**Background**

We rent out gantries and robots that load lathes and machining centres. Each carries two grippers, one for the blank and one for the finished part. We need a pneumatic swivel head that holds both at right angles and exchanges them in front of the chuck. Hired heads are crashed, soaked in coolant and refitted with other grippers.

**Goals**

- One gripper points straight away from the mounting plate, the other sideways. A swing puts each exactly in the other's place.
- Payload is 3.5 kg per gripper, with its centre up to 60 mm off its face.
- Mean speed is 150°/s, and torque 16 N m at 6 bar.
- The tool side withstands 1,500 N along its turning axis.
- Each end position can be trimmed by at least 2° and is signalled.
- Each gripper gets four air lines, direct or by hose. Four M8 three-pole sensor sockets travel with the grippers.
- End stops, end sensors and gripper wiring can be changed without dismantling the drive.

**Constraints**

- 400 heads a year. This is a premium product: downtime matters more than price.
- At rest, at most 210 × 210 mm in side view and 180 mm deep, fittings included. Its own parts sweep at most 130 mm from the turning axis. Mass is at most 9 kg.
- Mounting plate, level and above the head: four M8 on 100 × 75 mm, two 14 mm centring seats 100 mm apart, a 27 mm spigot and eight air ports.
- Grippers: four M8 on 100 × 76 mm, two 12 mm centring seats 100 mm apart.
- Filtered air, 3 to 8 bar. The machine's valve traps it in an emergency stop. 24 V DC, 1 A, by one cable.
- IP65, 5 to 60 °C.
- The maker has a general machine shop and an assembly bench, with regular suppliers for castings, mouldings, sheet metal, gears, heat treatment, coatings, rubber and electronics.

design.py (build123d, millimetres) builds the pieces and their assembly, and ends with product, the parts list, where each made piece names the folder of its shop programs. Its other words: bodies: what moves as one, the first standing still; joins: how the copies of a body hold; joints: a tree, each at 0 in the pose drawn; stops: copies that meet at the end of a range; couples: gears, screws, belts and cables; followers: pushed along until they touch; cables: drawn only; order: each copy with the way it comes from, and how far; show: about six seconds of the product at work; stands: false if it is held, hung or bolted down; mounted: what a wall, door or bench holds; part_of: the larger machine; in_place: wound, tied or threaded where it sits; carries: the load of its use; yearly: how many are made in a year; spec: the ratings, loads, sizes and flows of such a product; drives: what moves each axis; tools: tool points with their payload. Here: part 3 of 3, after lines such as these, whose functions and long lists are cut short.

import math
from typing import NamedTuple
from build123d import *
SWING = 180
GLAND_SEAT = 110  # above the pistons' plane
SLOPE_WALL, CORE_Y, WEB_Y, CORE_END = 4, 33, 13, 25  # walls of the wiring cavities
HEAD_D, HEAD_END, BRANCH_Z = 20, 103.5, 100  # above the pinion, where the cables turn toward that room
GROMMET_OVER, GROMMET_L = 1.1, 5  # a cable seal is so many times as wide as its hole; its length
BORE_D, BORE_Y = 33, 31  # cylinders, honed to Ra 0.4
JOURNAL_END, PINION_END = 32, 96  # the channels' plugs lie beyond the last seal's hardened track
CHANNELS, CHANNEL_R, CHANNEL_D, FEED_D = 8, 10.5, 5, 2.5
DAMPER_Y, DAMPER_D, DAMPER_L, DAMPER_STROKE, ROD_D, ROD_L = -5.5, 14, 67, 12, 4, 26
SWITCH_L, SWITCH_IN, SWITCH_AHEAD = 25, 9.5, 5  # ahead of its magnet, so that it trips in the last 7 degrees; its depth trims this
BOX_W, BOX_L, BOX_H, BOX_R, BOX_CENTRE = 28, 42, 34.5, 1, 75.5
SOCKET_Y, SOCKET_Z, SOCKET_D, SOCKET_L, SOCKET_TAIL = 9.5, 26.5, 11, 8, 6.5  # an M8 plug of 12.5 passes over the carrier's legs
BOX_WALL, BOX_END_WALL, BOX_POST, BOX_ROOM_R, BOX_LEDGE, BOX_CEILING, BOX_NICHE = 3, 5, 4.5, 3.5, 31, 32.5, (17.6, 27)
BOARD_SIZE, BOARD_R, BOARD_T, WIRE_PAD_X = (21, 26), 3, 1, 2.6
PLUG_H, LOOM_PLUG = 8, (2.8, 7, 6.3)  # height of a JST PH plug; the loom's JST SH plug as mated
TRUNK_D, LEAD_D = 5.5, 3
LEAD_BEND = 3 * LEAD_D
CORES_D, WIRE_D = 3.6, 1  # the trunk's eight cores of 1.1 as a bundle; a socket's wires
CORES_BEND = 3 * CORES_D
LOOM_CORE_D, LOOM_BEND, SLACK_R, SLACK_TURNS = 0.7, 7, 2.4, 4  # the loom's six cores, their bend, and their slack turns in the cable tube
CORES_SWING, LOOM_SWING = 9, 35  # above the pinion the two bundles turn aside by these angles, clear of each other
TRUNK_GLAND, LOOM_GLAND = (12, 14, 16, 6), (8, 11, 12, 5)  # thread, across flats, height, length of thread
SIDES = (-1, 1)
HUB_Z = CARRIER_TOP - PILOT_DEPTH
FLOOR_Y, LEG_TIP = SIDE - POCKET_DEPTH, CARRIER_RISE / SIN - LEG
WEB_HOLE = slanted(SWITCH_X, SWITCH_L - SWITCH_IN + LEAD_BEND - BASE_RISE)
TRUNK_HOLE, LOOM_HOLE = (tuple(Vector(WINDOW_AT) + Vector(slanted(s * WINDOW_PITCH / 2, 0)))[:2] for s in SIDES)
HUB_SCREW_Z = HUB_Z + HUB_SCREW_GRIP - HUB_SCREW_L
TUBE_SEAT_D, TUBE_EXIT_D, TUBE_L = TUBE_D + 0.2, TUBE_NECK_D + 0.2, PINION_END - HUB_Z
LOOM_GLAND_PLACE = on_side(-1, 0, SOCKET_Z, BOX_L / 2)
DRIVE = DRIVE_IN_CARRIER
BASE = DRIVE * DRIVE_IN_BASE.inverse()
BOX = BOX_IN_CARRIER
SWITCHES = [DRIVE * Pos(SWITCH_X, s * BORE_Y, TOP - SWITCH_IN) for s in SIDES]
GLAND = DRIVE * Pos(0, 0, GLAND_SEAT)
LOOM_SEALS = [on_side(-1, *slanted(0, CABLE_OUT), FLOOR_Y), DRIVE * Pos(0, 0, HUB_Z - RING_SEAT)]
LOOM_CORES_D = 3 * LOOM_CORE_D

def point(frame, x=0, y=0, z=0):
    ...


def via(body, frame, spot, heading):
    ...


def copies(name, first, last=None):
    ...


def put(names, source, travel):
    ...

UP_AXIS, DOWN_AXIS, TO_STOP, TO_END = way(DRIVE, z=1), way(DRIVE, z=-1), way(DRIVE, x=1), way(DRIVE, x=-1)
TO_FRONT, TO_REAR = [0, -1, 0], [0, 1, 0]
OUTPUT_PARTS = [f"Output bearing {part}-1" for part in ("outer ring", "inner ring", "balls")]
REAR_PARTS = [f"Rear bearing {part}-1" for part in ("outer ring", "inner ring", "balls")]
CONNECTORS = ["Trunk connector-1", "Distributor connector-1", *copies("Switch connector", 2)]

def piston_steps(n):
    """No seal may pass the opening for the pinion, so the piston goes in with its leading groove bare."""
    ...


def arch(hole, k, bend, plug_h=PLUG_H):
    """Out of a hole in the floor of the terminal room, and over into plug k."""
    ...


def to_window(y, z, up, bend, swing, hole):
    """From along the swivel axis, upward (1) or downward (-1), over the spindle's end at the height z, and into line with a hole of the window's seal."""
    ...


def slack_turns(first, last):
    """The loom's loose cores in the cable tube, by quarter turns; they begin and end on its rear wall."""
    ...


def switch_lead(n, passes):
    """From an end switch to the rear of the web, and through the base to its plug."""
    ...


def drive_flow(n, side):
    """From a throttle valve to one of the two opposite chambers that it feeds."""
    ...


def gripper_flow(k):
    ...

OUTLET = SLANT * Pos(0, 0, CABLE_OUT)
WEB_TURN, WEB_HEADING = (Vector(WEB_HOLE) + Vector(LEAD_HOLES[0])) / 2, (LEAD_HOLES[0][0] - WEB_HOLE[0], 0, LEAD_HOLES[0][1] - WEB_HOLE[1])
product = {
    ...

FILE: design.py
    # Air: 6 bar (3 to 8) from the machine's 5/3 valve through the two throttle valves; its stop circuit shuts that valve and traps the air.
    #   A lockable hand valve, supplied with the head and mounted outside the guard, shuts off that valve and empties both drive lines.
    #   The head runs inside the machine's guard. Adapter plate and grippers bring the O-rings for the direct ports.
    # Rail: 24 V DC, 1 A at most, from the machine's input card by the trunk cable (8 x 0.25 mm2) to J1 and the resettable fuse of the junction board.
    #   J2: the loom to the distributor and its four M8 sockets: 24 V, 0 V and inputs 1 to 4 on six fine-stranded FEP cores, 0.08 mm2 and 0.7 across, 1 A.
    #     Its 3 mm jacket ends in the seal at the hub. From there to the window's seal the cores run loose, in slack turns, laid at mid-swing: 90 degrees
    #     each way strain a core's skin by 0.3%, a quarter of what 180 degrees a metre do to an 8 mm robot cable.
    #     Its plug passes every hole, so the carrier comes off with its loom once J2 is pulled.
    #   J3: the front end switch, at 0 degrees. J4: the rear one, at 180.
    "cables": [
        {"d": TRUNK_D, "finish": "black rubber", "through": [
            via("base", GLAND, (0, 0, 4), (0, 0, 1)), via("base", GLAND, (0, 0, TRUNK_GLAND[2] + 4), (0, 0, 1)), via("base", GLAND, (-5, 0, 44), (-0.4, 0, 1))]},
        {"d": CORES_D, "finish": "grey rubber", "through": [  # the trunk's jacket ends in the gland; its eight cores go on as a bundle
            via("base", GLAND, (0, 0, 4), (0, 0, -1)), *to_window(0, GLAND_SEAT - CORES_BEND, -1, CORES_BEND, CORES_SWING, TRUNK_HOLE), *arch(TRUNK_HOLE, 0, CORES_BEND)]},
        {"d": LEAD_D, "finish": "black rubber", "through": [
            via("carrier", BOX, (0, -2, BOX_LEDGE - BOARD_T - LEAD_D / 2), (0, -1, -0.3)), via("carrier", BOX, (0, -BOARD_SIZE[1] / 2, SOCKET_Z), (0, -1, 0)),
            via("carrier", BOX * LOOM_GLAND_PLACE, (0, 0, LOOM_GLAND[2]), (0, 0, 1)), via("carrier", BOX * LOOM_GLAND_PLACE, (0, -LEAD_BEND, LOOM_GLAND[2] + LEAD_BEND), (0, -1, 0)),
            via("carrier", OUTLET, (0, -FLOOR_Y, 0), (0, 1, 0)), via("carrier", OUTLET, (0, GROMMET_L - FLOOR_Y, 0), (0, 1, 0)),
            via("carrier", OUTLET, (0, -LEAD_BEND - 1, -1), (0, 1, 0)), via("carrier", OUTLET, (0, 0, LEAD_BEND), (0, 0, 1)), via("carrier", LOOM_SEALS[1], (0, 0, 0), (0, 0, 1))]},
        {"d": LOOM_CORES_D, "finish": "grey rubber", "through": [
            via("carrier", LOOM_SEALS[1], (0, 0, 0), (0, 0, 1)), *slack_turns(HUB_Z + 15, PINION_END - 15),
            *to_window(SLACK_R, BRANCH_Z, 1, LOOM_BEND, LOOM_SWING, LOOM_HOLE), *arch(LOOM_HOLE, 1, LOOM_BEND + 3, LOOM_PLUG[2])]},
        switch_lead(1, [via("base", BASE, (WEB_HOLE[0], y, WEB_HOLE[1]), (0, 1, 0)) for y in (LEAD_BEND - BORE_Y, WEB_Y)] + [via("base", BASE, (WEB_TURN.X, WEB_Y + LEAD_BEND, WEB_TURN.Y), WEB_HEADING)]),
        switch_lead(2, [via("base", SWITCHES[1], (-4, -3, SWITCH_L + 14), (-0.6, -0.5, 1))]),
        *[{"d": WIRE_D, "finish": "grey rubber", "through": [
            via("carrier", BOX, (e * (BOX_W / 2 - SOCKET_TAIL), t * SOCKET_Y, SOCKET_Z), (-e, 0, 0)),
            via("carrier", BOX, (e * WIRE_PAD_X, t * SOCKET_Y, BOX_LEDGE - BOARD_T), (0, 0, 1))]} for e in SIDES for t in SIDES],
    ],
    "order": [
        {"put": ["Housing-1"]},
        *piston_steps(1), *piston_steps(2),
        {"group": "pinion", "steps": [{"put": ["Pinion-1"]}, put(copies("Channel plug", CHANNELS), UP_AXIS, 12), put(OUTPUT_PARTS, UP_AXIS, 130)]},
        put("@pinion", DOWN_AXIS, 130),
        put("Wiper-1", DOWN_AXIS, 15),
        put("Bearing spacer-1", UP_AXIS, 90), put(REAR_PARTS, UP_AXIS, 85), put("Shim-1", UP_AXIS, 75), put("Circlip-1", UP_AXIS, 75),
        {"group": "feed-through", "steps": [
            {"put": ["Feed-through sleeve-1"]},
            *[put(c, UP_AXIS, 65) for name in ("Rotary seal", "Sleeve seal") for c in copies(name, CHANNELS + 1)],
            {"put": copies("Glide ring", CHANNELS + 1), "in_place": "opened"}]},  # each is folded to a kidney, opened in its groove and sized with a mandrel
        put("@feed-through", UP_AXIS, 75), put(copies("Sleeve screw", 3), UP_AXIS, 15), put("Joint seal-1", UP_AXIS, 75),
        put(copies("Cap dowel", 2), TO_END, 10), put(copies("Cap dowel", 3, 4), TO_STOP, 10),
        {"group": "end cap", "steps": [{"put": ["End cap-1"]}, put("Cap gasket-1", TO_STOP, 10)]},
        put("@end cap", TO_END, 20), put(copies("Cap screw", 6), TO_END, 30),
        {"group": "stop cap", "steps": [{"put": ["Stop cap-1"]}, put("Cap gasket-2", TO_END, 10)]},
        put("@stop cap", TO_STOP, 20), put(copies("Cap screw", 7, 12), TO_STOP, 30),
        *[put([f"Damper body-{n}", f"Damper rod-{n}"], TO_STOP, DAMPER_L + DAMPER_STROKE) for n in (1, 2)],
        put(copies("Stop seal", 2), TO_STOP, 15), put(copies("Stop nut", 2), TO_STOP, 15),
        put(copies("Throttle washer", 2), TO_REAR, 10), put(copies("Throttle valve", 2), TO_REAR, 15),
        put(copies("End switch", 2), UP_AXIS, 15), put(copies("Switch spacer", 2), UP_AXIS, 20), put(copies("Switch nut", 2), UP_AXIS, 20), put(copies("Centring sleeve", 2), UP_AXIS, 10),
        {"group": "base", "steps": [
            {"put": ["Base-1"]},
            put(copies("Cross hole plug", CHANNELS)[::2], TO_FRONT, 35), put(copies("Cross hole plug", CHANNELS)[1::2], TO_REAR, 35),
            put("Trunk gland-1", UP_AXIS, 35), put("Vent-1", TO_REAR, 35), put(copies("Cable seal", 2), TO_FRONT, 35), put(copies("Board spacer", 2), TO_FRONT, 35),
            {"group": "junction", "steps": [{"put": ["Junction board-1"]}, put(CONNECTORS, TO_FRONT, 10)]},
            put("@junction", TO_FRONT, 35), put(copies("Board screw", 2), TO_FRONT, 35), put("Cover gasket-1", TO_FRONT, 10)]},
        put("@base", UP_AXIS, 75), put(copies("Tie screw", 4), DOWN_AXIS, 70),
        put("Cable tube-1", DOWN_AXIS, TUBE_L + 5), put("Tube seal-1", DOWN_AXIS, 10),
        {"group": "distributor", "steps": [
            {"put": ["Distributor body-1"]},
            put(copies("Light pipe", 4), TO_FRONT, 8), put("Distributor board-1", TO_REAR, BOX_H),
            *[put([f"Sensor socket shell-{n}", f"Sensor socket insert-{n}"], TO_END if n < 3 else TO_STOP, 12) for n in range(1, 5)],
            put(copies("Socket cap", 2), TO_END, 10), put(copies("Socket cap", 3, 4), TO_STOP, 10), put("Distributor gland-1", DOWN_AXIS, 10),
            {"put": ["Potting-1"], "in_place": "poured"}]},
        {"group": "carrier", "steps": [
            {"put": ["Carrier-1"]}, put("Carrier lid-1", UP_AXIS, 10),
            *[put(copies(name, first, first + 3), side, 14) for name in ("Plug washer", "Side plug") for first, side in ((1, TO_FRONT), (5, TO_REAR))],
            # On the bench the loom's plug goes in at the outlet, and is turned up to the hub through the access hole; the slit seals follow it.
            put("@distributor", TO_FRONT, 30), put(copies("Distributor screw", 2), TO_FRONT, 45),
            put("Loom seal-1", TO_FRONT, 30), put("Loom seal-2", UP_AXIS, 15), put("Access plug-1", TO_REAR, 60),
            put(copies("Hub dowel", 2), UP_AXIS, 15), put(copies("Port seal", CHANNELS), UP_AXIS, 10)]},
        # The loom goes straight up the tube ahead of the carrier, and its plug is taken out through the window.
        put("@carrier", DOWN_AXIS, 30), put(copies("Hub screw", 2), DOWN_AXIS, 100), put("Window seal-1", TO_FRONT, 35),
        put("Cover-1", TO_FRONT, 65), put(copies("Cover screw", 2), TO_FRONT, 12), put("Rear cover-1", TO_REAR, 65), put(copies("Cover screw", 3, 4), TO_REAR, 12),
    ],
    "show": [{"move": {"swivel": 146}, "seconds": 1.4}, {"move": {"swivel": SWING}, "seconds": 0.6}, {"move": {"swivel": SWING}, "seconds": 1},
             {"move": {"swivel": 34}, "seconds": 1.4}, {"move": {"swivel": 0}, "seconds": 0.6}, {"move": {"swivel": 0}, "seconds": 1}],
    "carries": [{"on": ["Carrier-1"], "newtons": 70}],
    "stands": False,
    "mounted": ["Base-1"],
    "part_of": "machine-loading gantry or robot",
    "spec": {
        "grams": 8100,
        "volts": 24,
        "ip": 65,  # drive, terminal room, cable way and distributor; air that weeps into the cable way leaves by the vent. The rest of the base drains, and its switches are sealed
        "mates": [["Base-1", "M8"], ["Carrier-1", "M8"], ["Housing-1", "G1/8"]],
        "work": [{"drive": "front stroke", "by": "fluid", "out": "swivel", "travel": SWING, "newtons": 16000, "rated": 1026}],
        "loads": [{"on": "Carrier-1", "newtons": 1500, "way": DOWN_AXIS, "at": point(DRIVE, z=HUB_SCREW_Z)}, {"joint": "swivel", "newton_metres": 23}, {"in": "Housing-1", "bar": 8}],
        "flows": [*[drive_flow(n, side) for n in (0, 1) for side in SIDES], *[gripper_flow(k) for k in range(CHANNELS)]],
    },
}
